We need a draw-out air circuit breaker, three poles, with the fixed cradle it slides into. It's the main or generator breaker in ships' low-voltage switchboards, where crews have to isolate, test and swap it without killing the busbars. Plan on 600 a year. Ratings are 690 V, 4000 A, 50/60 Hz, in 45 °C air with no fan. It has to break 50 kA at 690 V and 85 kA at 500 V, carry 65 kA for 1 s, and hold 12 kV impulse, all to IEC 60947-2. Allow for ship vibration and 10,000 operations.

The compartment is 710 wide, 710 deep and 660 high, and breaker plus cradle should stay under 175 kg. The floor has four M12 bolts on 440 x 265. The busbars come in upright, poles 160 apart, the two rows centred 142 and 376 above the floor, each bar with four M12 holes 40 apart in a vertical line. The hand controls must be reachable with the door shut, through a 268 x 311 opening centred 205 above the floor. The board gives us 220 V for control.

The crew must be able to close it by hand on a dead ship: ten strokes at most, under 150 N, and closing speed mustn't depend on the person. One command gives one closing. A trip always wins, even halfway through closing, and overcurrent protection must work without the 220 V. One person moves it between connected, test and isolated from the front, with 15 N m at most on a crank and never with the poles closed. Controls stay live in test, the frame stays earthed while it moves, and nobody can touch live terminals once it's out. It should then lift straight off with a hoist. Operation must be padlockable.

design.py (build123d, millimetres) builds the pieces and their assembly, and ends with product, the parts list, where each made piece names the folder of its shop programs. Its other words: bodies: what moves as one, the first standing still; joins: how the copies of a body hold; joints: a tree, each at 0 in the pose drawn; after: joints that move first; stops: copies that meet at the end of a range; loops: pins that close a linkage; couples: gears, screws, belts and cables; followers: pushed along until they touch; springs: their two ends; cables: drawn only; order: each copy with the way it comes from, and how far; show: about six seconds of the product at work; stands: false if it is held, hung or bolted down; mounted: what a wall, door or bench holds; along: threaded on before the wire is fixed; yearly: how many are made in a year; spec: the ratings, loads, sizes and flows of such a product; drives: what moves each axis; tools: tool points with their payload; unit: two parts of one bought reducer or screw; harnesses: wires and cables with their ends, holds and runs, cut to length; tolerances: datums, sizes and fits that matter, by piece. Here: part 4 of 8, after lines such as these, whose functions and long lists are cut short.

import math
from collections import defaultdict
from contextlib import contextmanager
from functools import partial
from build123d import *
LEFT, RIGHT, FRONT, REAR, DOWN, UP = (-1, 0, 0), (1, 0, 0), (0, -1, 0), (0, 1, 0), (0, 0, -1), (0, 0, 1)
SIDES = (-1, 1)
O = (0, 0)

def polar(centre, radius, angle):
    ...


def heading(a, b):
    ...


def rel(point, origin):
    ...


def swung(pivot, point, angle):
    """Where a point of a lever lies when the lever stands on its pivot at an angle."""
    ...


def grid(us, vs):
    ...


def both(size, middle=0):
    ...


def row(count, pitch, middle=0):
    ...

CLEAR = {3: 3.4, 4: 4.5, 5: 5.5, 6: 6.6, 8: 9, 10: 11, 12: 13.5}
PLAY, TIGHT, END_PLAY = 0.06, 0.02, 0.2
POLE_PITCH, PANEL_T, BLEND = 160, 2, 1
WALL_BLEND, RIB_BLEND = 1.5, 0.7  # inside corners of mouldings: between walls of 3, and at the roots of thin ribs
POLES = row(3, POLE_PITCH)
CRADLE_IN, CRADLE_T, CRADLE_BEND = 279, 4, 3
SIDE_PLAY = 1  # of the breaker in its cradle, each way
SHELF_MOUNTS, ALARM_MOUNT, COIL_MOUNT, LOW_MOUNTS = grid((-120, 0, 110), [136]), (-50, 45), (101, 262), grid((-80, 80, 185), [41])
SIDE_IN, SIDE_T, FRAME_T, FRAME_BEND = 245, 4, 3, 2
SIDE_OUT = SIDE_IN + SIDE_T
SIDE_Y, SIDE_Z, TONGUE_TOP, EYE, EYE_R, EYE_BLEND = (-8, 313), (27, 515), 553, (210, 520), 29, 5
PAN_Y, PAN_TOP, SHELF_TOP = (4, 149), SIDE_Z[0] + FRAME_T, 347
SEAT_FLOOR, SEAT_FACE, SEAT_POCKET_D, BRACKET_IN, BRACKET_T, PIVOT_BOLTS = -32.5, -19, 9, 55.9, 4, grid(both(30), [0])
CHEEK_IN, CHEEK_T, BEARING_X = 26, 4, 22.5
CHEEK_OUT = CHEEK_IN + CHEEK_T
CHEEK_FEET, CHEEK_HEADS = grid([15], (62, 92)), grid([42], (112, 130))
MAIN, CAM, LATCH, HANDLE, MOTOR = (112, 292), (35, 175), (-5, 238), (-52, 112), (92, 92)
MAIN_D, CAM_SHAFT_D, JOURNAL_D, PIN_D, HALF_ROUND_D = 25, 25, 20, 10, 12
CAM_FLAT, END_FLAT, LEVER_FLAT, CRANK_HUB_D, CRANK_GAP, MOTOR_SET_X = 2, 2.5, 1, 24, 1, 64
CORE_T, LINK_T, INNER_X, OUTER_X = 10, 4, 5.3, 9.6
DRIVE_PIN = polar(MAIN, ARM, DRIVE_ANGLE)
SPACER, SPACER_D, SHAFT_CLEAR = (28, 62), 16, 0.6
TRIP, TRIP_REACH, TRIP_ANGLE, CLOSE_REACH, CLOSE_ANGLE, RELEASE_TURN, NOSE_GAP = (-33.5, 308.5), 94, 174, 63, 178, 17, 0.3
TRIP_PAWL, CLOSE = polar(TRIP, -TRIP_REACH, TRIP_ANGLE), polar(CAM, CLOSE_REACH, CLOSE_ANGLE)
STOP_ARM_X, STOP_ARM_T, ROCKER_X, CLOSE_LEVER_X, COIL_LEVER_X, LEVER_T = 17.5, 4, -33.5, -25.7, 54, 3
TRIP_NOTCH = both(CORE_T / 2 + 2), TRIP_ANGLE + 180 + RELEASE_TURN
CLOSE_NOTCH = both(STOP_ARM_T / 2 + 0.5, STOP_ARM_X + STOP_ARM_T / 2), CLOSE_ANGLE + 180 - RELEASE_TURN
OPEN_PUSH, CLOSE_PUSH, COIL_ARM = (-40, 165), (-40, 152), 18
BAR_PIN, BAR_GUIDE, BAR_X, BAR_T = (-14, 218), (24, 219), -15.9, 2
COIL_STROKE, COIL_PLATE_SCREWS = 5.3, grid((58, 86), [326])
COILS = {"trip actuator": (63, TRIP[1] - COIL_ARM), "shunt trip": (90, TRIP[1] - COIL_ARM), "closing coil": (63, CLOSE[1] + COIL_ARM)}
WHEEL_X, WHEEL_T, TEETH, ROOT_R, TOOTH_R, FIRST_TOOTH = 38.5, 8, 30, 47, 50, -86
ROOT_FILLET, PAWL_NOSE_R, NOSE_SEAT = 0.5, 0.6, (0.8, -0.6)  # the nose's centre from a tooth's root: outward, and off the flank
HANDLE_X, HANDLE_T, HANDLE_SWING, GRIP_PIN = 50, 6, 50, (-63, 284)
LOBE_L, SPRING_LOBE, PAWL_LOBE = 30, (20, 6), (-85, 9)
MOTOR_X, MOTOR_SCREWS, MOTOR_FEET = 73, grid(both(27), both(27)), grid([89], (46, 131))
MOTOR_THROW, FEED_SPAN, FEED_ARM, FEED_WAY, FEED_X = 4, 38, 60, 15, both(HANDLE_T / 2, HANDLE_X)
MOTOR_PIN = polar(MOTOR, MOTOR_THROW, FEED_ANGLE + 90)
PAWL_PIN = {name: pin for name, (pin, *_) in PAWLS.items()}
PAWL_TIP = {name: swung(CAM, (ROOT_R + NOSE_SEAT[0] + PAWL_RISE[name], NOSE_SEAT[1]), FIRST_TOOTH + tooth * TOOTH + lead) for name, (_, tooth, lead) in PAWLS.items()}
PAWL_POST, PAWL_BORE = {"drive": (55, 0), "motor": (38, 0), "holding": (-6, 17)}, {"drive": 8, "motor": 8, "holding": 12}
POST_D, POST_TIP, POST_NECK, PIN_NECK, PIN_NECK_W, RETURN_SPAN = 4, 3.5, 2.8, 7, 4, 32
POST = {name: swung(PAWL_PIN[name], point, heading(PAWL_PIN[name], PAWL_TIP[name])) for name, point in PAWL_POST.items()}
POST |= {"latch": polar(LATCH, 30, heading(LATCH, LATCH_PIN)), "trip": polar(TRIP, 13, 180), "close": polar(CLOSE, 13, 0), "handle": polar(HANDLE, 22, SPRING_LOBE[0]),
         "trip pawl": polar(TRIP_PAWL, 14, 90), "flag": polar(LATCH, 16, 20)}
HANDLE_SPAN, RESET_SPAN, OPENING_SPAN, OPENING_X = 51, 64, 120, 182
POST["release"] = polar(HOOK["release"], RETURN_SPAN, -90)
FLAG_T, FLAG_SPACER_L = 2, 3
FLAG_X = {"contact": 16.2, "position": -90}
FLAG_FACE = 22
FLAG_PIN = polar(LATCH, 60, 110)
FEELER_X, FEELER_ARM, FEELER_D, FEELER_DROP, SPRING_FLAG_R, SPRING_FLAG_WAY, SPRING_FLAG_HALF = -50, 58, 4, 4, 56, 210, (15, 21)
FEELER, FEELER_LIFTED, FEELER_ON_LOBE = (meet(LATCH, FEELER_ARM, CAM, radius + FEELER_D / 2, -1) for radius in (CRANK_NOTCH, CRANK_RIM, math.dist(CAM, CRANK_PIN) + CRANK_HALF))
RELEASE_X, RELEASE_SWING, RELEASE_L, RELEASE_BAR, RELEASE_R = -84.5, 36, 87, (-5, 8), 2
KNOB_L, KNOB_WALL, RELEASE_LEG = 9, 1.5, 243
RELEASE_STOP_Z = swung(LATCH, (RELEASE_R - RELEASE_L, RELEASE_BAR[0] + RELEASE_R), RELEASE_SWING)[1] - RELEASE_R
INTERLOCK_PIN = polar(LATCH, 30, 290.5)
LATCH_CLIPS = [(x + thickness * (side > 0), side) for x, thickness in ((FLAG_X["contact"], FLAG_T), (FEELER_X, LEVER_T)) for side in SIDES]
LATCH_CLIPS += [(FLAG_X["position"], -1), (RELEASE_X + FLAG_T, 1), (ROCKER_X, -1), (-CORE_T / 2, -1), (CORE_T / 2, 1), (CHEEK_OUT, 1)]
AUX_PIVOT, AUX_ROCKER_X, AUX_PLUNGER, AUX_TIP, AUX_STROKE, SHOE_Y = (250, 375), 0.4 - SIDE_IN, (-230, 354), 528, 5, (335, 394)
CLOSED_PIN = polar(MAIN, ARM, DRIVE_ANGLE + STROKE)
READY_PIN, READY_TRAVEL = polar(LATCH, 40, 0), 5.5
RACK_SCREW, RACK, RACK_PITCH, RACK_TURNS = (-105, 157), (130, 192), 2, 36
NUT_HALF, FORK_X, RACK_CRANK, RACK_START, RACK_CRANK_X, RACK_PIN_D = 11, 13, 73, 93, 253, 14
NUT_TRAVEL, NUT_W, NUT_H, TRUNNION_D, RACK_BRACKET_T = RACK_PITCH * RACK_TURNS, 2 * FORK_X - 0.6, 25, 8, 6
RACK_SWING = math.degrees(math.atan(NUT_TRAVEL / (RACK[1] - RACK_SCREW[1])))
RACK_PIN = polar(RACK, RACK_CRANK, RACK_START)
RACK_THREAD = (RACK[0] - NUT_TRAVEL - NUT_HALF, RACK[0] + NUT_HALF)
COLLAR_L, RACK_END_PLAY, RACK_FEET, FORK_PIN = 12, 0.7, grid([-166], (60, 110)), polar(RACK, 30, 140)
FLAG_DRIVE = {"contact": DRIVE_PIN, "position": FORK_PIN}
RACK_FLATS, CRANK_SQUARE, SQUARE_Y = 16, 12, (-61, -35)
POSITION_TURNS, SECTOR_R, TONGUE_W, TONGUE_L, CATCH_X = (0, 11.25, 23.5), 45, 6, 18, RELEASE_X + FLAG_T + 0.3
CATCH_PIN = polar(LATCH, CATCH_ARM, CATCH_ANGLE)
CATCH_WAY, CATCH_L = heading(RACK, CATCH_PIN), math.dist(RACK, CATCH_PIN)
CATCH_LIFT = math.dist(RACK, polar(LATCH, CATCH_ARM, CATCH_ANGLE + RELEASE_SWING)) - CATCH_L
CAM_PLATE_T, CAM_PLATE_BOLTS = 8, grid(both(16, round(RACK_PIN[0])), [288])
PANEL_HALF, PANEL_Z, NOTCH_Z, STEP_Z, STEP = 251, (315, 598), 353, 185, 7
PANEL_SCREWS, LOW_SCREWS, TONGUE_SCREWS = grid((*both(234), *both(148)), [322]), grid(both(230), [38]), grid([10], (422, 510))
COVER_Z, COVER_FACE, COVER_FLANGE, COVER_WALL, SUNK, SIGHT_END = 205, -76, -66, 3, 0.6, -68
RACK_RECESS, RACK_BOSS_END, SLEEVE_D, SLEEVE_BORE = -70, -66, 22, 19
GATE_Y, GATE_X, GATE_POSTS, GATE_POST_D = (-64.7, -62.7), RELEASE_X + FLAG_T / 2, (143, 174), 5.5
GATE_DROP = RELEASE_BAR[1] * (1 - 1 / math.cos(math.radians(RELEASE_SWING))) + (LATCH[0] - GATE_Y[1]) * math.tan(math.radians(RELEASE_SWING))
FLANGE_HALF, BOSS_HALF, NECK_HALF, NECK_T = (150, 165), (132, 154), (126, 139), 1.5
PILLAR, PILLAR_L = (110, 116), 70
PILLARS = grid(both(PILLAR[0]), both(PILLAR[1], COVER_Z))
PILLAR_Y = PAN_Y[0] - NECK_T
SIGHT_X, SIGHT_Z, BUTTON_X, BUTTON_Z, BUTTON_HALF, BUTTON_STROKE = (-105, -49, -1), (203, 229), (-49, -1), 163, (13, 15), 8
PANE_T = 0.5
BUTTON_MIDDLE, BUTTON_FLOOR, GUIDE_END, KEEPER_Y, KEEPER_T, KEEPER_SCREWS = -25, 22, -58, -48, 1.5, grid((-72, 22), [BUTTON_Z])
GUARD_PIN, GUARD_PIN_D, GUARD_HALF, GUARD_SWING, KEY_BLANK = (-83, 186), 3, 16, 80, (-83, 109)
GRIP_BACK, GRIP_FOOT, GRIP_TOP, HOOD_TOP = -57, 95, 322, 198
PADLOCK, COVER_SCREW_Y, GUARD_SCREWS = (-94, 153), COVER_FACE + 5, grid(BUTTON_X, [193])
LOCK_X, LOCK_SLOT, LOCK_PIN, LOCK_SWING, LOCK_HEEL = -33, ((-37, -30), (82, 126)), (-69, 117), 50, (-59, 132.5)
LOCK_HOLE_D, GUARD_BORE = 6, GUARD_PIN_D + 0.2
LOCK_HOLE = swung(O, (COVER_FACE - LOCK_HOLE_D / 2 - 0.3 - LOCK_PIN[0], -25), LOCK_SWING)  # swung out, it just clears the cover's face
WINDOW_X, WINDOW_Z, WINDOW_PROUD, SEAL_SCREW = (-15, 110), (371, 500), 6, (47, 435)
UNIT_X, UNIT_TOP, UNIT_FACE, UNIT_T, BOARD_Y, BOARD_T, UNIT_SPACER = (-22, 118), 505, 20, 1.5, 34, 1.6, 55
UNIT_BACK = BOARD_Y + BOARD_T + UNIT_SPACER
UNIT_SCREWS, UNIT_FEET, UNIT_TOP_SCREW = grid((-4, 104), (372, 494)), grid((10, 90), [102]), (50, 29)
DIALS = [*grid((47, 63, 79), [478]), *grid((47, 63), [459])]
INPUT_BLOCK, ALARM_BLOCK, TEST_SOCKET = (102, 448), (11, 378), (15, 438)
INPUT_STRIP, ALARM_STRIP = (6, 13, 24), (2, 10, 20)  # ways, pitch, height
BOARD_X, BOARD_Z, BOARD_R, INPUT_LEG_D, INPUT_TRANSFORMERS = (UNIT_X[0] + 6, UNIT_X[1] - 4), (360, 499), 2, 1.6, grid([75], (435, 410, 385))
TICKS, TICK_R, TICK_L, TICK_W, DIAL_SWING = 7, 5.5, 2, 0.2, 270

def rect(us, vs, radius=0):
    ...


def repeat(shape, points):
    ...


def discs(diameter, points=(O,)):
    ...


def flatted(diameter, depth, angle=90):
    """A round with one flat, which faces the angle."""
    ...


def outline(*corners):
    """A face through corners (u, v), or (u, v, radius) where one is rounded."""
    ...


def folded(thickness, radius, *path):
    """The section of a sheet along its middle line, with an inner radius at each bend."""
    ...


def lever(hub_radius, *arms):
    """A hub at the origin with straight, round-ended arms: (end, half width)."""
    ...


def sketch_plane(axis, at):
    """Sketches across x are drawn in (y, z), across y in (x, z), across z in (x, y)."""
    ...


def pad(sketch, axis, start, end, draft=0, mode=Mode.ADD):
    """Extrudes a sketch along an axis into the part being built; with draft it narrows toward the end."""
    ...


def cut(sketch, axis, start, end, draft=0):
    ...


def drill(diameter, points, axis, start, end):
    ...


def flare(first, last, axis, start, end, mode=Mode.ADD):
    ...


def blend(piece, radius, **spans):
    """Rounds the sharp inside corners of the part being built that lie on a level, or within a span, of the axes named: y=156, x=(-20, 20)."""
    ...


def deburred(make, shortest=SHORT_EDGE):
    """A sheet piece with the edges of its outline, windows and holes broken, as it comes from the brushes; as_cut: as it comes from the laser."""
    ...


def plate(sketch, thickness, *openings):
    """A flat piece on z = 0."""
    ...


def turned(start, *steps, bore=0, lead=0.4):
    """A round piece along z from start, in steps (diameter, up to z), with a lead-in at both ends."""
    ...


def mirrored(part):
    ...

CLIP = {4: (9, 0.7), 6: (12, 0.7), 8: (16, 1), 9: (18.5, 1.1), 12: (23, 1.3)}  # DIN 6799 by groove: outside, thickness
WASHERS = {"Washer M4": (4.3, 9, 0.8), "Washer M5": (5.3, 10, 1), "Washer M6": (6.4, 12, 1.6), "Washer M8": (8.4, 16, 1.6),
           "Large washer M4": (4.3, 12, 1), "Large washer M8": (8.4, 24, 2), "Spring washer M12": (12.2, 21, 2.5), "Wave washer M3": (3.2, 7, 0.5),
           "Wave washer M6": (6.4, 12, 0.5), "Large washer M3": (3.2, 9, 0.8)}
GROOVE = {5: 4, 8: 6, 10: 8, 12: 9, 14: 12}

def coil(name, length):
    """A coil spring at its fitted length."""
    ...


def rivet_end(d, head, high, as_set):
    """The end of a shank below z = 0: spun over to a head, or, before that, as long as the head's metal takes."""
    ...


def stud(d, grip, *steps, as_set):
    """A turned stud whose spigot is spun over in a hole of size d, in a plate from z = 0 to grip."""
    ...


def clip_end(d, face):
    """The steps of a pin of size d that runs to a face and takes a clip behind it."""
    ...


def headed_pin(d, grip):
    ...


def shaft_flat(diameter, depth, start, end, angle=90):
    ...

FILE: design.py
def make_switch_rocker():
    """As it stands when the poles are closed, with its shoe level. Its slot lets the main shaft run on into the buffer."""
    near, far, way = math.dist(AUX_PIVOT, CLOSED_PIN), math.dist(AUX_PIVOT, DRIVE_PIN), heading(AUX_PIVOT, CLOSED_PIN)
    front, back, top, mid = *(y - AUX_PIVOT[0] for y in SHOE_Y), AUX_TIP + AUX_STROKE - AUX_PIVOT[1], LINK_T / 2
    riser = outline((6, -10), (front + 22, 45, 30), (front + 22, top - 45, 10), (back - 24, top - 8, 3), (back, top - 8), (back, top - 7), (front, top - 7), (front, 58, 12), (-6, 10))
    with BuildPart() as piece:
        pad(lever(16, (polar(O, far + 6, way), 11)) + riser, "z", 0, LINK_T)
        pad(folded(LINK_T, 3, (top - 8, mid), (top - mid, mid), (top - mid, 24)), "x", front, back)
        cut(repeat(lever(PIN_D / 2 + 0.1, (polar(O, far - near + 7, way), PIN_D / 2 + 0.1)), [polar(O, near - 1, way)]), "z", 0, LINK_T)
        drill(12, [O], "z", 0, LINK_T)
    return piece.part


def make_rocker_stud(as_set=True):
    with BuildPart() as piece:
        add(turned(0, (8 - PLAY, SIDE_T), (12 - PLAY, SIDE_T + LINK_T + 0.6), (20, SIDE_T + LINK_T + 2.4), lead=0))
        rivet_end(8 - PLAY, 10.5, 1, as_set)
    return piece.part


def make_spring_anchor(as_set=True):
    hook = SIDE_OUT - OPENING_X
    with BuildPart() as piece:
        add(turned(0, (10 - PLAY, SIDE_T), (20, hook - 12), (PIN_D, hook - PIN_NECK_W / 2), (PIN_NECK, hook + PIN_NECK_W / 2), (PIN_D, hook + 5), lead=0))
        rivet_end(10 - PLAY, 13, 1.2, as_set)
    return piece.part


def clip_groove(d, face, side):
    start = face + side * END_PLAY
    cut(discs(d + 1) - discs(GROOVE[d]), "z", start, start + side * (CLIP[GROOVE[d]][1] + 0.05))


def make_latch_shaft():
    with BuildPart() as piece:
        add(turned(FLAG_X["position"] - 4.5, (PIN_D - PLAY, CHEEK_OUT + 4)))
        for face, side in LATCH_CLIPS:
            clip_groove(PIN_D, face, side)
    return piece.part


def half_round_shaft(start, notch, angle, clip):
    """A release shaft: cut to half its round where the trip pawl or the stop arm passes, with a flat for a lever at each end."""
    with BuildPart() as piece:
        add(turned(start, (PIN_D + TIGHT, start + LEVER_T), (HALF_ROUND_D - PLAY, COIL_LEVER_X), (PIN_D + TIGHT, COIL_LEVER_X + LEVER_T)))
        shaft_flat(HALF_ROUND_D, HALF_ROUND_D / 2, *notch, angle)
        shaft_flat(PIN_D, LEVER_FLAT, start, start + LEVER_T)
        shaft_flat(PIN_D, LEVER_FLAT, COIL_LEVER_X, COIL_LEVER_X + LEVER_T)
        clip_groove(HALF_ROUND_D, *clip)
        drill(4, [O], "z", COIL_LEVER_X + LEVER_T, COIL_LEVER_X + LEVER_T - 10)
    return piece.part

def make_trip_shaft():
    with BuildPart() as piece:
        add(half_round_shaft(ROCKER_X, *TRIP_NOTCH, (CHEEK_OUT, 1)))
        drill(4, [O], "z", ROCKER_X, ROCKER_X + 10)
    return piece.part


def make_closing_shaft():
    with BuildPart() as piece:
        add(half_round_shaft(CLOSE_LEVER_X, *CLOSE_NOTCH, (CHEEK_IN, -1)))
        pad(discs(8 - PLAY), "z", CLOSE_LEVER_X, -CHEEK_OUT)
    return piece.part


def make_trip_lever():
    post = rel(POST["trip"], TRIP)
    return plate(lever(9, ((0, -21), 5), ((0, 15), 4), (post, 4.5)), LEVER_T, flatted(PIN_D, LEVER_FLAT), discs(POST_D, [post]))


def make_closing_lever():
    (post, pin, bar), elbow = (rel(point, CLOSE) for point in (POST["close"], CLOSE_PUSH, BAR_PIN)), (0, 24)
    crook = repeat(lever(4, (rel(bar, elbow), 4)), [elbow]) + discs(12, [bar])
    return plate(lever(9, (pin, 5.5), (elbow, 4), (post, 4.5)) + crook, LEVER_T, flatted(PIN_D, LEVER_FLAT), discs(POST_D, [post]), discs(6, [pin, bar]))


def make_interlock_stud():
    return turned(-CHEEK_OUT, (8 + 2 * TIGHT, -CHEEK_IN), (12, BAR_X - END_PLAY), *clip_end(5, BAR_X + BAR_T))


def make_interlock_link():
    """Closing poles draw its hook up to the closing lever's pin, so that neither the button nor the coil can turn the closing shaft again."""
    near, far, way = math.dist(DRIVE_PIN, BAR_GUIDE), math.dist(CLOSED_PIN, BAR_GUIDE), heading(CLOSED_PIN, BAR_GUIDE)
    hook, aside = swung((3.5, 0), rel(BAR_PIN, CLOSED_PIN), -way)
    along_slot = lambda radius: repeat(lever(radius, ((far - near + 8, 0), radius)), [(near - 7, 0)])
    bar = outline((0, 4), (hook + 7, 4, 4), (hook + 7, aside - 6, 2), (hook, aside - 6), (hook, -4, 1), (0, -4))
    return plate(discs(18) + bar + along_slot(6.5), BAR_T, discs(PIN_D), along_slot(2.6))


def coil_lever(reach):
    return plate(lever(9, ((0, reach), 6)), LEVER_T, flatted(PIN_D, LEVER_FLAT), discs(6, [(0, reach)]))


def make_trip_coil_lever():
    return coil_lever(-COIL_ARM)


def make_closing_coil_lever():
    return coil_lever(COIL_ARM)


def make_trip_rocker():
    pin, interlock, ready, elbow = rel(OPEN_PUSH, LATCH), rel(INTERLOCK_PIN, LATCH), rel(READY_PIN, LATCH), (OPEN_PUSH[0], LOCK_HEEL[1])
    heel = repeat(lever(5, (rel(OPEN_PUSH, elbow), 5), (rel(LOCK_HEEL, elbow), 5)), [rel(elbow, LATCH)])
    return plate(lever(10, (pin, 5.5), (rel(swung(TRIP, (10, -17), 0), LATCH), 5), (interlock, 5.5), (ready, 5.5)) + heel, LEVER_T, discs(PIN_D), discs(6, [pin, interlock, ready]))


def make_coil_plate():
    return plate(outline((50, 182, 3), (78, 182, 3), (121, 245, 3), (121, 306, 3), (96, 306), (96, 335, 3), (50, 335, 3)), FRAME_T,
                 discs(12, COILS.values()), discs(4, [COIL_MOUNT]), discs(CLEAR[5], COIL_PLATE_SCREWS))


def pawl(name):
    """From its pin along x to its tip; the wheel lies on the side of +y."""
    length, post = math.dist(PAWL_PIN[name], PAWL_TIP[name]), PAWL_POST[name]
    shoulder = max(post[0], 8)
    blade = outline((0, 6), (0, -8), (length - 18, -17, 6), (length - 7, -13), (length + 1.55, 1.5, PAWL_NOSE_R), (length - 14, -6.5, 3), (length - 24, -5, 3), (shoulder + 4, 5))
    return plate(blade + lever(PAWL_BORE[name] / 2 + 5, (post, 4.5)), WHEEL_T, discs(PAWL_BORE[name]), discs(POST_D, [post]))


def make_drive_pawl():
    return pawl("drive")


def make_motor_pawl():
    return pawl("motor")


def make_holding_pawl():
    return pawl("holding")


def make_pawl_pin():
    return headed_pin(8, HANDLE_X + HANDLE_T / 2 - WHEEL_X)


def make_pawl_stud(as_set=True):
    return stud(12, CHEEK_T, (22, WHEEL_X - CHEEK_IN - END_PLAY), *clip_end(PAWL_BORE["holding"], WHEEL_X + WHEEL_T - CHEEK_IN), as_set=as_set)


def make_handle_shaft(as_set=True):
    inner, outer = both(HANDLE_T / 2, CHEEK_OUT + HANDLE_X)
    return stud(10, CHEEK_T, (14 - PLAY, inner - END_PLAY), *clip_end(12, outer), as_set=as_set)


def make_handle_stop(as_set=True):
    return stud(8, CHEEK_T, (PIN_D - PLAY, CHEEK_OUT + HANDLE_X + HANDLE_T / 2), as_set=as_set)


def make_handle_arm():
    pin, post = rel(PAWL_PIN["drive"], HANDLE), rel(POST["handle"], HANDLE)
    return plate(lever(17, (pin, PAWL_LOBE[1]), (polar(O, LOBE_L, SPRING_LOBE[0]), SPRING_LOBE[1])) + outline((-17, 0), (4, 0), (-5, 140), (-5, 204, 3), (-17, 204, 3)), HANDLE_T,
                 discs(12), discs(8, [pin]), discs(POST_D, [post, rel(GRIP_PIN, HANDLE)]))


def make_motor_bracket():
    x, z = MOTOR_X - 2, PAN_TOP + 2
    with BuildPart() as piece:
        pad(folded(BRACKET_T, 3, (x, MOTOR[1] + 36), (x, z), (MOTOR_X + 28, z)), "y", 36, 143)
        drill(26, [MOTOR], "x", x - 2, x + 2)
        drill(CLEAR[5], [swung(MOTOR, point, 0) for point in MOTOR_SCREWS], "x", x - 2, x + 2)
        drill(CLEAR[6], MOTOR_FEET, "z", z - 2, z + 2)
    return piece.part


def motor_pin():
    return turned(-2, (8 - PLAY, HANDLE_T))


def make_motor_crank(blank=False):
    """z = 0 is the feed lever's face toward the motor, and z runs away from the motor. A set screw bears on the flat of the motor's shaft."""
    throw, back = rel(MOTOR_PIN, MOTOR), FEED_X[1] + 2 - MOTOR_X
    with BuildPart() as piece:
        add(turned(back, (CRANK_HUB_D, HANDLE_T if blank else -CRANK_GAP), lead=0))
        drill(10 - TIGHT, [O], "z", back, -4)
        if not blank:
            with Locations((-throw[0], throw[1])):
                add(motor_pin())
            drill(4, [(0, FEED_X[1] - MOTOR_SET_X)], "y", 0, CRANK_HUB_D / 2)
    return piece.part


def make_feed_lever(bore=12):
    slot = repeat(lever(4.1, ((2 * MOTOR_THROW + 2, 0), 4.1)), [(FEED_SPAN - MOTOR_THROW - 1, 0)])
    return plate(lever(11, ((FEED_ARM, 0), 11)), HANDLE_T, discs(bore), discs(8, [(FEED_ARM, 0)]), slot)


def make_feed_stud(as_set=True):
    inner, outer = (x - CHEEK_IN for x in FEED_X)
    return stud(12, CHEEK_T, (22, inner - END_PLAY), *clip_end(12, outer), as_set=as_set)


def make_state_flag():
    """An arm with a face folded from it."""
    pin, face, mid, width, (low, high) = swung(O, rel(FLAG_PIN, LATCH), -FLAG_FACE), FLAG_T / 2 - 59, FLAG_T / 2, 30.5, (-33, 13)
    with BuildPart() as piece:
        pad(lever(10, (pin, 6), ((-42, high - 7), 6)), "z", 0, FLAG_T)
        pad(folded(FLAG_T, 1, (-42, mid), (face, mid), (face, mid - width)), "y", high - 14, high)
        pad(rect(both(FLAG_T / 2, face), (mid - 3, mid - width)), "y", low, high)
        drill(PIN_D, [O], "z", 0, FLAG_T)
        drill(5, [pin], "z", 0, FLAG_T)
    return piece.part


def make_spring_flag():
    return plate(rect(*map(both, SPRING_FLAG_HALF), 2), FLAG_T)


def make_spring_flag_lever():
    """Its crooked arm passes round the trip rocker's pin to the crank."""
    feeler, post, elbow = rel(FEELER, LATCH), rel(POST["flag"], LATCH), polar(O, 42, 266)
    crook = repeat(lever(4.5, (rel(feeler, elbow), 4.5)), [elbow])
    arm = Rot(0, 0, SPRING_FLAG_WAY) * rect((0, SPRING_FLAG_R), both(5))
    return plate(lever(10, (elbow, 4.5), (post, 4.5)) + crook + arm, LEVER_T, discs(PIN_D), discs(FEELER_D, [feeler]), discs(POST_D, [post]))


def flag_link(name, eye):
    end = (math.dist(FLAG_DRIVE[name], FLAG_PIN), 0)
    return plate(lever(eye / 2 + 3.5, (end, 4)) + discs(12, [end]), FLAG_T, discs(eye), discs(5, [end]))


def make_contact_flag_link():
    return flag_link("contact", PIN_D)


def make_position_flag_link():
    return flag_link("position", 5)


def make_flag_pin():
    return headed_pin(5, 2 * FLAG_T + 0.3)


def make_fork_pin():
    return headed_pin(5, LINK_T + FLAG_T + 0.3)


# ---------------------------------------------------------------- racking drive
def make_racking_bracket():
    """Its lug hangs on the racking shaft, so that the screw's thrust goes back into that shaft beside the forks."""
    half, bend, (x, z) = RACK_BRACKET_T / 2, 2 * RACK_BRACKET_T, RACK_SCREW
    web, front, rear = x - 25 - half, RACK_THREAD[0] - COLLAR_L - RACK_END_PLAY - half, RACK_THREAD[1] + half
    lug = outline((80, z), (120, z), (120, z + 19), (RACK[0] + 17, z + 19, 6), (RACK[0] + 17, RACK[1] + 18, 12), (110, RACK[1] + 18, 12), (80, z + 28))
    with BuildPart() as piece:
        pad(folded(RACK_BRACKET_T, bend, (x + 14, front), (web, front), (web, 90)), "z", z - 42, z + 28)
        pad(folded(RACK_BRACKET_T, bend, (web, 80), (web, rear), (x + 12, rear)), "z", z - 42, z + 15)
        pad(folded(RACK_BRACKET_T, bend, (web, z), (web, PAN_TOP + half), (-178, PAN_TOP + half)), "y", 48, 122)
        pad(lug, "x", *both(half, web))
        cut(repeat(rect(both(JOURNAL_D / 2 + 0.15), both(JOURNAL_D / 2 + SHAFT_CLEAR), JOURNAL_D / 2), [RACK]), "x", *both(half, web))
        drill(16, [RACK_SCREW], "y", *both(half, front))
        drill(10, [RACK_SCREW], "y", *both(half, rear))
        drill(CLEAR[6], RACK_FEET, "z", PAN_TOP, PAN_TOP + RACK_BRACKET_T)
    return piece.part


def make_racking_screw():
    """M16; the square of 12 takes the crank."""
    with BuildPart() as piece:
        add(turned(SQUARE_Y[0], (15.7, RACK_THREAD[0] - 2 * COLLAR_L), (16 - PLAY, RACK_THREAD[0]), (16, RACK_THREAD[1]), (10 - PLAY, RACK_THREAD[1] + 6), lead=1))
        cut(discs(20) - rect(both(CRANK_SQUARE / 2), both(CRANK_SQUARE / 2)), "z", *SQUARE_Y)
        drill(5, [(0, RACK_THREAD[0] - COLLAR_L / 2)], "y", *both(8))
    return piece.part


def make_thrust_collar():
    with BuildPart() as piece:
        add(turned(0, (24, COLLAR_L), bore=16))
        drill(5, [(0, COLLAR_L / 2)], "y", *both(12))
    return piece.part


def make_racking_nut():
    with BuildPart() as piece:
        pad(rect(both(NUT_W / 2), both(NUT_H / 2)), "y", *both(NUT_HALF))
        pad(discs(TRUNNION_D - PLAY), "x", *both(FORK_X + LINK_T))
        drill(16, [O], "y", *both(NUT_HALF))
    return piece.part


def make_racking_shaft():
    """Bright bar, turned only where it runs in its bushes."""
    end, journal = RACK_CRANK_X + WHEEL_T, SIDE_OUT - 13
    with BuildPart() as piece:
        add(turned(-end, (JOURNAL_D - PLAY, -journal), (JOURNAL_D, journal), (JOURNAL_D - PLAY, end)))
        for side in SIDES:
            cut(discs(22) - rect(both((RACK_FLATS - PLAY) / 2), both(11)), "z", side * RACK_CRANK_X, side * end)
            drill(8, [O], "z", side * end, side * (end - 16))
    return piece.part


def make_racking_fork():
    """Its sector has a notch for the catch at each racking position."""
    pin, floor = rel(FORK_PIN, RACK), SECTOR_R - CATCH_LIFT - 1
    sector = discs(2 * SECTOR_R) & outline(O, *[polar(O, 2 * SECTOR_R, CATCH_WAY + angle) for angle in (-14, RACK_SWING / 2, RACK_SWING + 10)])
    angles = [CATCH_WAY + math.degrees(math.atan(turns * RACK_PITCH / (RACK[1] - RACK_SCREW[1]))) for turns in POSITION_TURNS]
    notches = [Rot(0, 0, angle) * rect((floor, SECTOR_R + 2), both(TONGUE_W / 2 + 0.4), 1) for angle in angles]
    return plate(lever(16, (pin, 7)) + sector + rect(both(10), (-88, 0), 2), LINK_T, discs(JOURNAL_D + 0.2), discs(5, [pin]), rect(both(TRUNNION_D / 2 + 0.1), (-95, -28), 4), *notches)


def make_catch_bar():
    """Forked over the racking shaft at the origin. Between the positions its tongue rides on the sector, and so keeps the release lever down."""
    tongue, mid, jaw = SECTOR_R + 0.2 - CATCH_LIFT + FLAG_T / 2, FLAG_T / 2, JOURNAL_D / 2 + 0.15
    half = [(-8, jaw, 1), (-8, 16, 2), (tongue + 10, 16, 10), (tongue + 30, 6, 10), (CATCH_L + 6, 6, 5)]
    with BuildPart() as piece:
        pad(outline(*half, *[(u, -v, radius) for u, v, radius in half[::-1]], (jaw + 2, -jaw, 8), (jaw + 2, jaw, 8)), "z", 0, FLAG_T)
        cut(rect((tongue - TONGUE_L - 1, tongue + 5), both(TONGUE_W / 2 + 2), 0.9), "z", 0, FLAG_T)
        pad(folded(FLAG_T, 2, (tongue + 6, mid), (tongue, mid), (tongue, FLAG_T - TONGUE_L)), "y", *both(TONGUE_W / 2))
        drill(5, [(CATCH_L, 0)], "z", 0, FLAG_T)
    return piece.part


def make_racking_crank():
    pin = rel(RACK_PIN, RACK)
    return plate(lever(18, (pin, 13)), WHEEL_T, discs(JOURNAL_D) & rect(both(RACK_FLATS / 2), both(11)), discs(12, [pin]))


def make_racking_pin(as_set=True):
    return stud(12, WHEEL_T, (RACK_PIN_D, CRADLE_IN - RACK_CRANK_X - SIDE_PLAY - 0.5), as_set=as_set)


def make_cam_plate():
    """The crank's pin leaves the slot under its short front wall at the end of the travel."""
    wall, free = RACK_PIN_D / 2 + 0.1, polar(RACK, RACK_CRANK, RACK_START - RACK_SWING)[1] - RACK_PIN[1]
    return plate(outline((-28, 35, 4), (-28, free + 22, 4), (-wall, free + 8, 2), (-wall, 9, 6), (wall, 9, 6), (wall, free - 12, 2), (28, free - 12, 4), (28, 35, 4)),
                 CAM_PLATE_T, discs(8, [rel(point, RACK_PIN) for point in CAM_PLATE_BOLTS]))


def release_tang():
    """The lever's end inside its knob: from and to along the lever, and across it."""
    return (KNOB_WALL - RELEASE_L, KNOB_L - RELEASE_L), (RELEASE_BAR[0] + KNOB_WALL, RELEASE_BAR[1] - KNOB_WALL)


def make_release_knob():
    (floor, mouth), across = release_tang()
    wall = KNOB_WALL + (KNOB_L - RELEASE_R) * math.tan(math.radians(1))
    with BuildPart() as piece:
        pad(rect((across[0] - wall, across[1] + wall), (-wall, FLAG_T + wall), 2.5), "x", mouth, -RELEASE_L, draft=1)
        fillet(piece.faces().sort_by(Axis.X)[0].edges(), RELEASE_R)
        cut(rect(across, (0, FLAG_T)), "x", mouth, floor)
    return piece.part


def make_release_lever():
    """Pushed down, it opens the crank gate, and its leg trips the breaker."""
    post, pin = rel(POST["release"], LATCH), rel(CATCH_PIN, LATCH)
    return plate(lever(11, (polar(O, 36, RELEASE_LEG), 6), (pin, 6)) + rect((KNOB_L - RELEASE_L, 0), RELEASE_BAR) + rect(*release_tang()) + discs(11, [post]), FLAG_T,
                 discs(PIN_D), discs(POST_D, [post]), discs(5, [pin]))


def gate_posts():
    return grid([GATE_X], GATE_POSTS)


def make_crank_gate():
    """Hangs on the release lever and shuts the racking opening. The crank goes in only over its edge, with the lever down, and then keeps the breaker tripped."""
    (x, z), hung = RACK_SCREW, LATCH[1] + RELEASE_BAR[1]
    edge, foot, (left, right) = z + GATE_DROP - SLEEVE_BORE / 2, GATE_POSTS[0] - 7, both(6.5, GATE_X)
    slot = repeat(lever(GATE_POST_D / 2 + 0.15, ((0, GATE_POSTS[1] - GATE_POSTS[0] + GATE_DROP), GATE_POST_D / 2 + 0.15)), gate_posts()[:1])
    blade = outline((x - 13, foot, 3), (right, foot, 3), (right, hung + 5, 2), (left + 2.5, hung + 5, 2), (left + 2.5, hung - 25), (left, hung - 29), (left, edge, 2), (x - 13, edge, 3))
    return plate(blade, GATE_Y[1] - GATE_Y[0], slot, rect(both(FLAG_T / 2 + 0.5, GATE_X), (GATE_POSTS[1], hung)))


# ---------------------------------------------------------------- front
@partial(deburred, shortest=15)  # its narrow returns close on each other at the corners
def make_front_plate():
    x, y, z, through = PANEL_HALF - PANEL_T / 2, PANEL_T / 2, PANEL_Z[1] - PANEL_T / 2, ("y", 0, PANEL_T)
    with BuildPart() as piece:
        pad(folded(PANEL_T, 1, (y, PANEL_Z[0]), (y, z), (11, z)), "x", *both(PANEL_HALF - 3))
        pad(folded(PANEL_T, 1, (-x, 16), (-x, y), (x, y), (x, 16)), "z", 402, PANEL_Z[1] - 3)
        pad(rect(both(PANEL_HALF), (PANEL_Z[0], 400)), *through)
        cut(rect(both(NECK_HALF[0] + 1), (PANEL_Z[0], NOTCH_Z)), *through)
        cut(rect((WINDOW_X[0] + 2, WINDOW_X[1] - 2), (WINDOW_Z[0] + 2, WINDOW_Z[1] - 2)), *through)
        drill(CLEAR[5], PANEL_SCREWS, *through)
        drill(CLEAR[4], TONGUE_SCREWS, "x", *both(PANEL_HALF))
    return piece.part


@deburred
def make_lower_cover():
    y = PAN_Y[0] - PANEL_T / 2
    with BuildPart() as piece:
        pad(folded(PANEL_T, 2, (y, 331), (y, STEP_Z + STEP / 2), (y - STEP, STEP_Z - STEP / 2), (y - STEP, SIDE_Z[0])), "x", *both(SIDE_IN - 0.5))
        cut(rect(both(NECK_HALF[0] + 1), (COVER_Z - NECK_HALF[1] - 2, 340)), "y", -STEP, PAN_Y[0])
        drill(CLEAR[5], [*PANEL_SCREWS, *LOW_SCREWS], "y", -STEP, PAN_Y[0])
    return piece.part


def make_neck_half():
    x, z, y = NECK_HALF[0] - NECK_T / 2, NECK_HALF[1] - NECK_T / 2, PAN_Y[0] - NECK_T / 2
    with BuildPart() as piece:
        pad(folded(NECK_T, 2, (0.5, z), (x, z), (x, -z), (0.5, -z)), "y", COVER_FLANGE + COVER_WALL, PAN_Y[0])
        for level in both(PILLAR[1]):  # tabs under the pillars
            cut(rect((0, PAN_Y[0]), both(10.5, level)), "x", x - 1, x + 1)
            pad(folded(NECK_T, 1.5, (x, -2), (x, y), (PILLAR[0] - 9, y)), "z", *both(9, level))
            drill(CLEAR[5], [(PILLAR[0], level)], "y", 0, PAN_Y[0])
    return piece.part


def make_neck_strip():
    """An H section that joins the halves."""
    return plate(rect(both(4), both(NECK_T / 2 + 1), 0.4), 60, repeat(rect(both(2), both(NECK_T / 2)), grid(both(2.5), [0])))


def handle_pocket():
    """The sunk room for the handle's grip, with the slot for its stem."""
    with BuildPart() as pocket:
        flare(rect(both(35, HANDLE_X), (265, 352), 2), rect(both(34, HANDLE_X), (275, 326), 3.5), "y", COVER_FACE, -54)
        fillet(pocket.faces().sort_by(Axis.Y)[-1].edges(), WALL_BLEND)
        pad(rect(both(11, HANDLE_X), (82, 290), 2), "y", COVER_FACE, -54, draft=3)
        pad(rect(both(HANDLE_T / 2 + 1, HANDLE_X), (255, 318), 1), "y", -60, -51, draft=1)
    return pocket.part


def sight_rim():
    return rect(both(16), (SIGHT_Z[0] - 1, SIGHT_Z[1] + 2), 4)


def make_sight_pane():
    """Clear film behind a sight: it keeps fingers and dust from the flag."""
    return plate(sight_rim(), PANE_T)


def make_control_cover():
    back, inside, wall = COVER_FLANGE + COVER_WALL, COVER_FACE + COVER_WALL, COVER_WALL
    buttons, sights = grid(BUTTON_X, [BUTTON_Z]), grid(SIGHT_X, [0])
    with BuildPart() as piece:
        pad(rect(both(FLANGE_HALF[0]), both(FLANGE_HALF[1], COVER_Z - 1), 4), "y", back + 2, COVER_FLANGE, draft=2)
        pad(rect(both(BOSS_HALF[0]), both(BOSS_HALF[1], COVER_Z), 4), "y", COVER_FLANGE, COVER_FACE, draft=2)
        fillet(piece.faces().sort_by(Axis.Y)[0].edges(), 2)
        cut(rect(both(FLANGE_HALF[0] - wall), both(FLANGE_HALF[1] - wall, COVER_Z - 1), 2), "y", back + 2, back, draft=2)
        cut(rect(both(BOSS_HALF[0] - wall), both(BOSS_HALF[1] - wall, COVER_Z), 2), "y", back, inside, draft=2)
        fillet(piece.faces().filter_by_position(Axis.Y, back - 0.01, back + 0.01)[0].inner_wires()[0].edges(), wall + WALL_BLEND)
        blend(piece, WALL_BLEND)
        pad(repeat(rect(both(NECK_HALF[0] - 2), both(1)), grid([0], both(NECK_HALF[1] + 1.2, COVER_Z))), "y", inside, back + 2, draft=0.5)
        # Pocket and slot of the handle.
        flare(rect(both(35 + wall, HANDLE_X), (263, 353), 4), rect(both(34 + wall, HANDLE_X), (273, 327), 4), "y", inside, -51)
        pad(rect(both(11 + wall, HANDLE_X), (79, 280), 2), "y", inside, -65, draft=1)
        blend(piece, BLEND, y=inside)
        add(handle_pocket(), mode=Mode.SUBTRACT)
        # Sunk panel with the sights, the release lever's slot and the racking opening.
        cut(rect((-128, 35), (135, 252), 2), "y", COVER_FACE, COVER_FACE + SUNK)
        pad(repeat(sight_rim(), sights), "y", inside, SIGHT_END, draft=1)
        blend(piece, BLEND, y=inside)
        for x in SIGHT_X:
            flare(rect(both(14.5, x), SIGHT_Z, 3), rect(both(13.5, x), (SIGHT_Z[0] + 3, SIGHT_Z[1] - 1), 3), "y", COVER_FACE, SIGHT_END, Mode.SUBTRACT)
        pad(rect(both(7, RELEASE_X + 2), (RELEASE_STOP_Z - 2, SIGHT_Z[0]), 2), "y", inside, SIGHT_END, draft=1)
        cut(rect(both(5, RELEASE_X + 2), (RELEASE_STOP_Z, LATCH[1] + RELEASE_BAR[1]), 1), "y", COVER_FACE + SUNK, -67, draft=-0.5)
        pad(repeat(rect(both(16.5), both(17.5), 4), [RACK_SCREW]), "y", inside, RACK_BOSS_END, draft=1)
        blend(piece, WALL_BLEND, y=inside, z=both(20, RACK_SCREW[1]))
        cut(repeat(rect(both(14), both(15), 2), [RACK_SCREW]), "y", COVER_FACE, RACK_RECESS, draft=3)
        drill(SLEEVE_D, [RACK_SCREW], "y", RACK_RECESS, RACK_BOSS_END)
        pad(discs(9, gate_posts()), "y", inside, GATE_Y[0], draft=1)  # the crank gate's guides
        pad(discs(GATE_POST_D, gate_posts()), "y", GATE_Y[0], GATE_Y[1] + END_PLAY)
        cut(discs(2.4, gate_posts()), "y", GATE_Y[1] + END_PLAY, inside + 1, draft=0.5)
        cut(discs(42, [KEY_BLANK]) - discs(39, [KEY_BLANK]), "y", COVER_FACE, COVER_FACE + 1.2)  # knock-out for a key lock
        cut(discs(29, [KEY_BLANK]), "y", COVER_FACE, COVER_FACE + 0.5)
        # Button guides, and the padlock lever's slot.
        pad(repeat(rect(both(BUTTON_HALF[0] + 2.7), both(BUTTON_HALF[1] + 2.7), 3), buttons), "y", inside, GUIDE_END, draft=0.5)
        cut(repeat(rect(both(BUTTON_HALF[0] + 0.3), both(BUTTON_HALF[1] + 0.3), 1.5), buttons), "y", GUIDE_END, COVER_FACE, draft=0.5)
        pad(discs(7.5, KEEPER_SCREWS), "y", inside, KEEPER_Y, draft=0.5)
        cut(discs(2.4, KEEPER_SCREWS), "y", KEEPER_Y, inside + 1, draft=0.5)
        blend(piece, WALL_BLEND, y=inside, x=both(51, BUTTON_MIDDLE), z=both(18, BUTTON_Z))
        cut(repeat(rect(both(BUTTON_HALF[0] + 1), both(BUTTON_HALF[1] + 1), 2.2), buttons), "y", GUIDE_END, GUIDE_END - 1, draft=45)  # lead-in
        drill(CLEAR[3], GUARD_SCREWS, "y", COVER_FACE, inside)
        cut(rect(*LOCK_SLOT, 1), "y", COVER_FACE, inside)
        # Sunk screws.
        pad(discs(16, PILLARS), "y", inside, PILLAR_Y - PILLAR_L, draft=1)
        cut(discs(12, PILLARS), "y", COVER_FACE, COVER_SCREW_Y, draft=2)
        drill(CLEAR[5], PILLARS, "y", COVER_SCREW_Y, PILLAR_Y - PILLAR_L)
        for z in both(PILLAR[1], COVER_Z):
            blend(piece, WALL_BLEND, y=inside, z=both(8.5, z))
    return piece.part


def grip_relief(half=9):
    """Keeps the grip's lower end clear of the arm's hub."""
    with BuildPart() as relief:
        pad(outline((-65, 90), (GRIP_BACK, 89), (GRIP_BACK, 145), (-65, 130)), "x", *both(half))
    return relief.part


def grip_slot():
    """The room for the arm, shut at both ends"""
    with BuildPart() as slot:
        pad(rect(both(HANDLE_T / 2 + 0.12), (GRIP_FOOT + 3, GRIP_TOP - 3), 1.2), "y", GRIP_BACK, COVER_FACE + 6, draft=0.5)
        fillet(slot.faces().sort_by(Axis.Y)[0].edges(), BLEND)
    return slot.part


def make_handle_grip():
    face, back = COVER_FACE + 3, GRIP_BACK
    with BuildPart() as piece:
        pad(outline((-7, GRIP_FOOT, 1), (7, GRIP_FOOT, 1), (7, 292, 2), (30, 292, 2), (30, GRIP_TOP, 3), (-30, GRIP_TOP, 3), (-30, 292, 2), (-7, 292, 2)), "y", back, face, draft=0.5)
        cut(repeat(rect(both(10.5), (295, 319), 2), grid(both(16.5), [0])), "y", back, face + 3, draft=1)
        blend(piece, WALL_BLEND, y=face + 3)
        add(grip_slot(), mode=Mode.SUBTRACT)
        add(grip_relief(), mode=Mode.SUBTRACT)
        drill(POST_D, [GRIP_PIN], "x", *both(8))
    return piece.part


def make_button():
    """A cup with two legs; z = 0 is the face of its flange that rests on the guide."""
    cup, depth = rect(both(BUTTON_HALF[0]), both(BUTTON_HALF[1]), 1.5), GUIDE_END - OPEN_PUSH[0] + 3
    with BuildPart() as piece:
        pad(cup, "z", 0, 24, draft=0.5)
        pad(rect(both(BUTTON_HALF[0] + 2.5), both(BUTTON_HALF[1] + 2.5), 3), "z", 0, -2)
        pad(repeat(rect(both(1), both(BUTTON_HALF[1])), grid(both(BUTTON_HALF[0] - 0.5), [0])), "z", -2, depth, draft=0.5)
        cut(rect(both(BUTTON_HALF[0] - 2), both(BUTTON_HALF[1] - 2), 1.5), "z", -2, BUTTON_FLOOR, draft=0.5)
        pad(discs(8.4), "z", BUTTON_FLOOR, 6, draft=0.5)
        cut(discs(5.2), "z", 6, BUTTON_FLOOR, draft=0.5)
        for level, radius in ((BUTTON_FLOOR, BLEND), (0, RIB_BLEND), (-2, 0.4)):
            blend(piece, radius, z=level)
    return piece.part


def make_button_spring():
    return coil("button", KEEPER_Y - GUIDE_END + BUTTON_FLOOR)


def make_button_keeper():
    """Seats the buttons' springs, ends their stroke and carries the padlock lever"""
    x, y, through = LOCK_X - KEEPER_T / 2, KEEPER_Y + KEEPER_T / 2, ("y", KEEPER_Y, KEEPER_Y + KEEPER_T)
    legs = [(leg, BUTTON_Z) for button in BUTTON_X for leg in both(BUTTON_HALF[0] - 0.5, button)]
    with BuildPart() as piece:
        pad(rect(both(53, BUTTON_MIDDLE), both(21, BUTTON_Z), 3) + rect((x - 23, x - 5), (LOCK_PIN[1] - 5, BUTTON_Z)), *through)
        pad(folded(KEEPER_T, 1.5, (x - 6, y), (x, y), (x, LOCK_PIN[0] - 3.7)), "z", *both(5, LOCK_PIN[1]))
        cut(repeat(rect(both(1.4), both(BUTTON_HALF[1] + 0.4)), legs), *through)
        drill(CLEAR[3], KEEPER_SCREWS, *through)
        drill(3, [LOCK_PIN], "x", *both(KEEPER_T, x))
    return piece.part


def guard_room():
    """The room between a guard's cheeks. It widens toward the cover all round, where core and cavity shut on each other."""
    inner = GUARD_HALF - 2
    with BuildPart() as room:
        pad(rect(both(inner + 0.5), (-41.5, 4.5)), "y", 4, -4, draft=math.degrees(math.atan(1 / 16)))
    return room.part


def make_button_guard_right():
    """A clear flap about its pin, with a padlock lug toward the middle."""
    inner = GUARD_HALF - 2
    with BuildPart() as piece:
        pad(outline((-6, -40.9), (0, -41), (3.5, -40.9), (3.5, 3.5, 3.5), (-3.5, 3.5, 3), (-6, -5)), "x", *both(GUARD_HALF))
        pad(outline((-6, -40.9), (-6, -25), (-16, -26, 4), (-16, -40, 4)), "x", -GUARD_HALF, -inner)
        section = [(GUARD_HALF - 0.07, 4), (GUARD_HALF, 0), (GUARD_HALF - 0.1, -6), (-inner, -6), (-inner - 0.15, -16), (0.27 - GUARD_HALF, -16), (-GUARD_HALF, 0), (0.07 - GUARD_HALF, 4)]
        pad(outline(*section), "z", -42, 4, mode=Mode.INTERSECT)
        add(guard_room(), mode=Mode.SUBTRACT)
        cut(rect(both(inner), (-5, 4)), "y", -6, -4)
        drill(GUARD_BORE, [O], "x", *both(GUARD_HALF))
        drill(LOCK_HOLE_D, [rel(PADLOCK, GUARD_PIN)], "x", -GUARD_HALF, 0)
    return piece.part


def make_button_guard_left():
    return mirrored(make_button_guard_right())


def make_guard_frame(drilled=True):
    """A hood with a knuckle for each guard, and the padlock's lug between them."""
    seat, front, knuckles = COVER_FACE + SUNK, GUARD_PIN[0] - 4, grid(BUTTON_X, GUARD_PIN[1:])
    with BuildPart() as piece:
        pad(outline((seat, 145.5), (seat, 193), (-80, 193), (-80.5, 178), (-99, 161, 4), (-99, 146, 4)), "x", *both(2, BUTTON_MIDDLE))
        pad(rect(both(1.7, BUTTON_MIDDLE), (140, 200)), "y", seat, -100, draft=1, mode=Mode.INTERSECT)
        pad(rect(both(39, BUTTON_MIDDLE), (GUARD_PIN[1] + 5, HOOD_TOP), 2), "y", seat, front, draft=1)
        pad(repeat(rect(both(GUARD_HALF - 2.3), (-4, 7), 1), knuckles), "y", seat, front, draft=1)
        cut(repeat(rect(both(GUARD_HALF - 5.3), both(1.9), 0.5), knuckles), "y", seat, front + 2, draft=1)
        for xs in ((-61.5, -53), (-45, -5), (3, 11.5)):
            cut(rect(xs, (HOOD_TOP - 4.8, HOOD_TOP - 2.2), 0.5), "y", seat, front + 2.5, draft=1)
        cut(discs(2.4, GUARD_SCREWS), "y", seat, front + 2, draft=0.5)
        if drilled:
            drill(GUARD_PIN_D, [GUARD_PIN], "x", *both(41, BUTTON_MIDDLE))
            drill(6, [PADLOCK], "x", *both(2, BUTTON_MIDDLE))
    return piece.part

def make_padlock_lever():
    """Swung out while the open button is pressed, it shows its hole and keeps the trip rocker from returning. A shackle in the hole lies against the cover."""
    wall = COVER_FACE + COVER_WALL - LOCK_PIN[0]
    tooth = [swung(O, corner, LOCK_SWING) for corner in ((wall, -33), (wall, -40), (wall + 6, -40))]
    blade = outline((-8, 0), (-8, -33, 2), (10, -35, 20), *tooth, (6, 0))
    return plate(blade + lever(8, ((0, 16), -wall)), PANEL_T, discs(3), discs(LOCK_HOLE_D, [LOCK_HOLE]))


def make_racking_sleeve(as_set=True):
    """Guides the crank; its rear end is rolled over behind the cover."""
    shank, front = (SLEEVE_D - 0.3, RACK_BOSS_END - RACK_RECESS), (24, RACK_BOSS_END - COVER_FACE - 1)
    return turned(-1, (24, 0), shank, front, bore=SLEEVE_BORE, lead=0) if as_set else turned(-2, shank, front, bore=SLEEVE_BORE, lead=0)


def make_trip_window():
    (x0, x1), (z0, z1) = WINDOW_X, WINDOW_Z
    with BuildPart() as piece:
        pad(rect(WINDOW_X, WINDOW_Z, 1.5), "y", 0, -WINDOW_PROUD, draft=1)
        cut(rect((x0 + 2, x1 - 2), (z0 + 2, z1 - 2), 0.5), "y", 0, 2 - WINDOW_PROUD, draft=1)
        pad(repeat(rect(both(0.9), both(9)), grid((x0 + 4, x1 - 4), [SEAL_SCREW[1]])), "y", 2 - WINDOW_PROUD, 3, draft=1)
        pad(repeat(rect(both(4.5), both(0.9)), grid(both(39.5, (x0 + x1) / 2), [z0 + 4])), "y", 2 - WINDOW_PROUD, 3, draft=1)
        drill(CLEAR[5], [SEAL_SCREW], "y", -WINDOW_PROUD, 0)
        drill(8, [(85, 399)], "y", -WINDOW_PROUD, 0)
    return piece.part


def make_trip_case():
    y, low, high, front = UNIT_BACK + UNIT_T / 2, SHELF_TOP + UNIT_T / 2, UNIT_TOP - UNIT_T / 2, UNIT_FACE + PANEL_T
    left, right = UNIT_X[0] + UNIT_T / 2, UNIT_X[1] - UNIT_T / 2
    with BuildPart() as piece:
        pad(folded(UNIT_T, 1.5, (front, high), (y, high), (y, low), (y + 19, low)), "x", UNIT_X[0] + 3.5, UNIT_X[1] - 3.5)
        pad(folded(UNIT_T, 1.5, (left, front), (left, y), (right, y), (right, front)), "z", SHELF_TOP + 3.5, UNIT_TOP - 3.5)
        cut(rect(both(12, CHEEK_HEADS[0][0]), (102, 120), 3), "z", SHELF_TOP, low + 1)
        drill(CLEAR[3], UNIT_SCREWS, "y", UNIT_BACK, y + 1)
        drill(CLEAR[6], UNIT_FEET, "z", SHELF_TOP, low + 1)
        drill(CLEAR[4], [UNIT_TOP_SCREW], "z", high - 1, UNIT_TOP)
    return piece.part


def make_trip_face():
    y, top, through = UNIT_FACE + PANEL_T / 2, UNIT_TOP - UNIT_T, ("y", UNIT_FACE, UNIT_FACE + PANEL_T)
    with BuildPart() as piece:
        pad(rect(UNIT_X, (SHELF_TOP + 1, UNIT_TOP), 2), *through)
        cut(rect(both(12, UNIT_TOP_SCREW[0]), (top - 6, UNIT_TOP)), *through)
        pad(folded(PANEL_T, 1.5, (y, top - 8), (y, top - 1), (BOARD_Y + 1, top - 1)), "x", *both(10, UNIT_TOP_SCREW[0]))
        drill(4, [UNIT_TOP_SCREW], "z", top - PANEL_T, top)
        drill(CLEAR[3], UNIT_SCREWS, *through)
        drill(5, [SEAL_SCREW], *through)
        drill(7, DIALS, *through)
        for (x, z), wide, high in ((INPUT_BLOCK, 7.3, 40), (ALARM_BLOCK, 11, 7.3), (TEST_SOCKET, 8, 4)):
            cut(rect(both(wide, x), both(high, z)), *through)
        with BuildSketch(sketch_plane("y", UNIT_FACE)):  # the dials' ticks
            with Locations(*DIALS):
                with PolarLocations(TICK_R, TICKS, start_angle=90 - DIAL_SWING / 2, angular_range=DIAL_SWING, endpoint=True):
                    Rectangle(TICK_L, TICK_W)
        extrude(amount=-0.3, mode=Mode.SUBTRACT)
    return piece.part


def make_trip_board():
    return plate(rect(BOARD_X, BOARD_Z, BOARD_R), BOARD_T, discs(3.2, UNIT_SCREWS), discs(INPUT_LEG_D, grid(INPUT_BLOCK[:1], row(*INPUT_STRIP[:2], INPUT_BLOCK[1]))))


# ---------------------------------------------------------------- fitting
# put() records a copy's place, the body that carries it and its step in the order of assembly.
PLACES, BODIES, JOINS, SPRINGS, BRAIDS, STEPS = defaultdict(list), defaultdict(list), [], [], [], [[]]
ACROSS = {-1: LEFT, 1: RIGHT}
UPRIGHT = {-1: DOWN, 1: UP}
HERE, HOLDS = [Location()], {}
PHASES = dict(zip("ABC", POLES))


def against(way):
    return tuple(-part for part in way)


def spot(way, at, point):
    u, v = point
    return (at, u, v) if way[0] else (u, at, v) if way[1] else (u, v, at)


def facing(way, at, points=(O,)):
    """Places on the plane at a coordinate along a way, with their z axes along that way."""
    x_dir = {RIGHT: REAR, LEFT: FRONT, REAR: LEFT}.get(way, RIGHT)
    return [Plane(spot(way, at, point), x_dir, way).location for point in points]


def on_side(x, point=O, angle=0):
    """The place of a flat piece drawn in (y, z), from x toward the right."""
    return [Pos(x, *point) * Rot(angle, 0, 0) * Plane.YZ.location]


def paired(inner, thickness, point, angle=0, middle=0):
    return on_side(middle - inner - thickness, point, angle) + on_side(middle + inner, point, angle)


def along(x, start, end):
    """The place at start, in the plane at x, whose z axis points to end."""
    return [Pos(x, *start) * Rot(heading(start, end) - 90, 0, 0)]


def step(names, way, travel, **words):
    STEPS[-1].append({"put": names, **({"from": list(way), "travel": travel} if way and "path" not in words else {}), **words})


def put(piece, body, places, way=None, travel=60, join=None, **words):
    names = [f"{piece}-{len(PLACES[piece]) + k + 1}" for k in range(len(places))]
    PLACES[piece] += places
    BODIES[body] += names
    step(names, way, travel, **words)
    if join:
        JOINS.extend([name, other, join[0]] for name in names for other in join[1:])
    return names


def together():
    """The last two things that were put go in at one step, by the way of the first."""
    last = STEPS[-1].pop()
    first = STEPS[-1].pop(-1 if "put" in STEPS[-1][-1] else -2)
    STEPS[-1].append(first | {"put": first["put"] + last["put"]})


@contextmanager
def group(name, way=None, travel=60, **words):
    STEPS.append([])
    yield
    steps = STEPS.pop()
    STEPS[-1].append({"group": name, "steps": steps})
    step([f"@{name}"], way, travel, **words)


def fasten(piece, body, way, at, points, washer=None, travel=25, **words):
    if washer:
        put(washer, body, facing(way, at, points), way, travel, **words)
        at += sum(way) * WASHERS[washer][2]
    return put(piece, body, facing(way, at, points), way, travel, **words)


def press_nuts(piece, body, host, way, at, points):
    """Clinch nuts or inserts, pressed into a face."""
    put(piece, body, facing(way, at, points), way, 12, join=("press", host))


def clip(d, body, side, face, point, way=UP):
    """A clip behind a face, pushed on from a way across its shaft."""
    place = Plane((face + side * END_PLAY, *point), against(way), ACROSS[side]).location
    put(f"Clip {GROOVE[d]}", body, [place], way, 16)


def pin(piece, d, body, head, end, point, way=UP, onward=()):
    side = 1 if end > head else -1
    put(piece, body, facing(ACROSS[side], head, [point]), path=[[head - end - side * 4, 0, 0], *onward])
    clip(d, body, side, end, point, way)
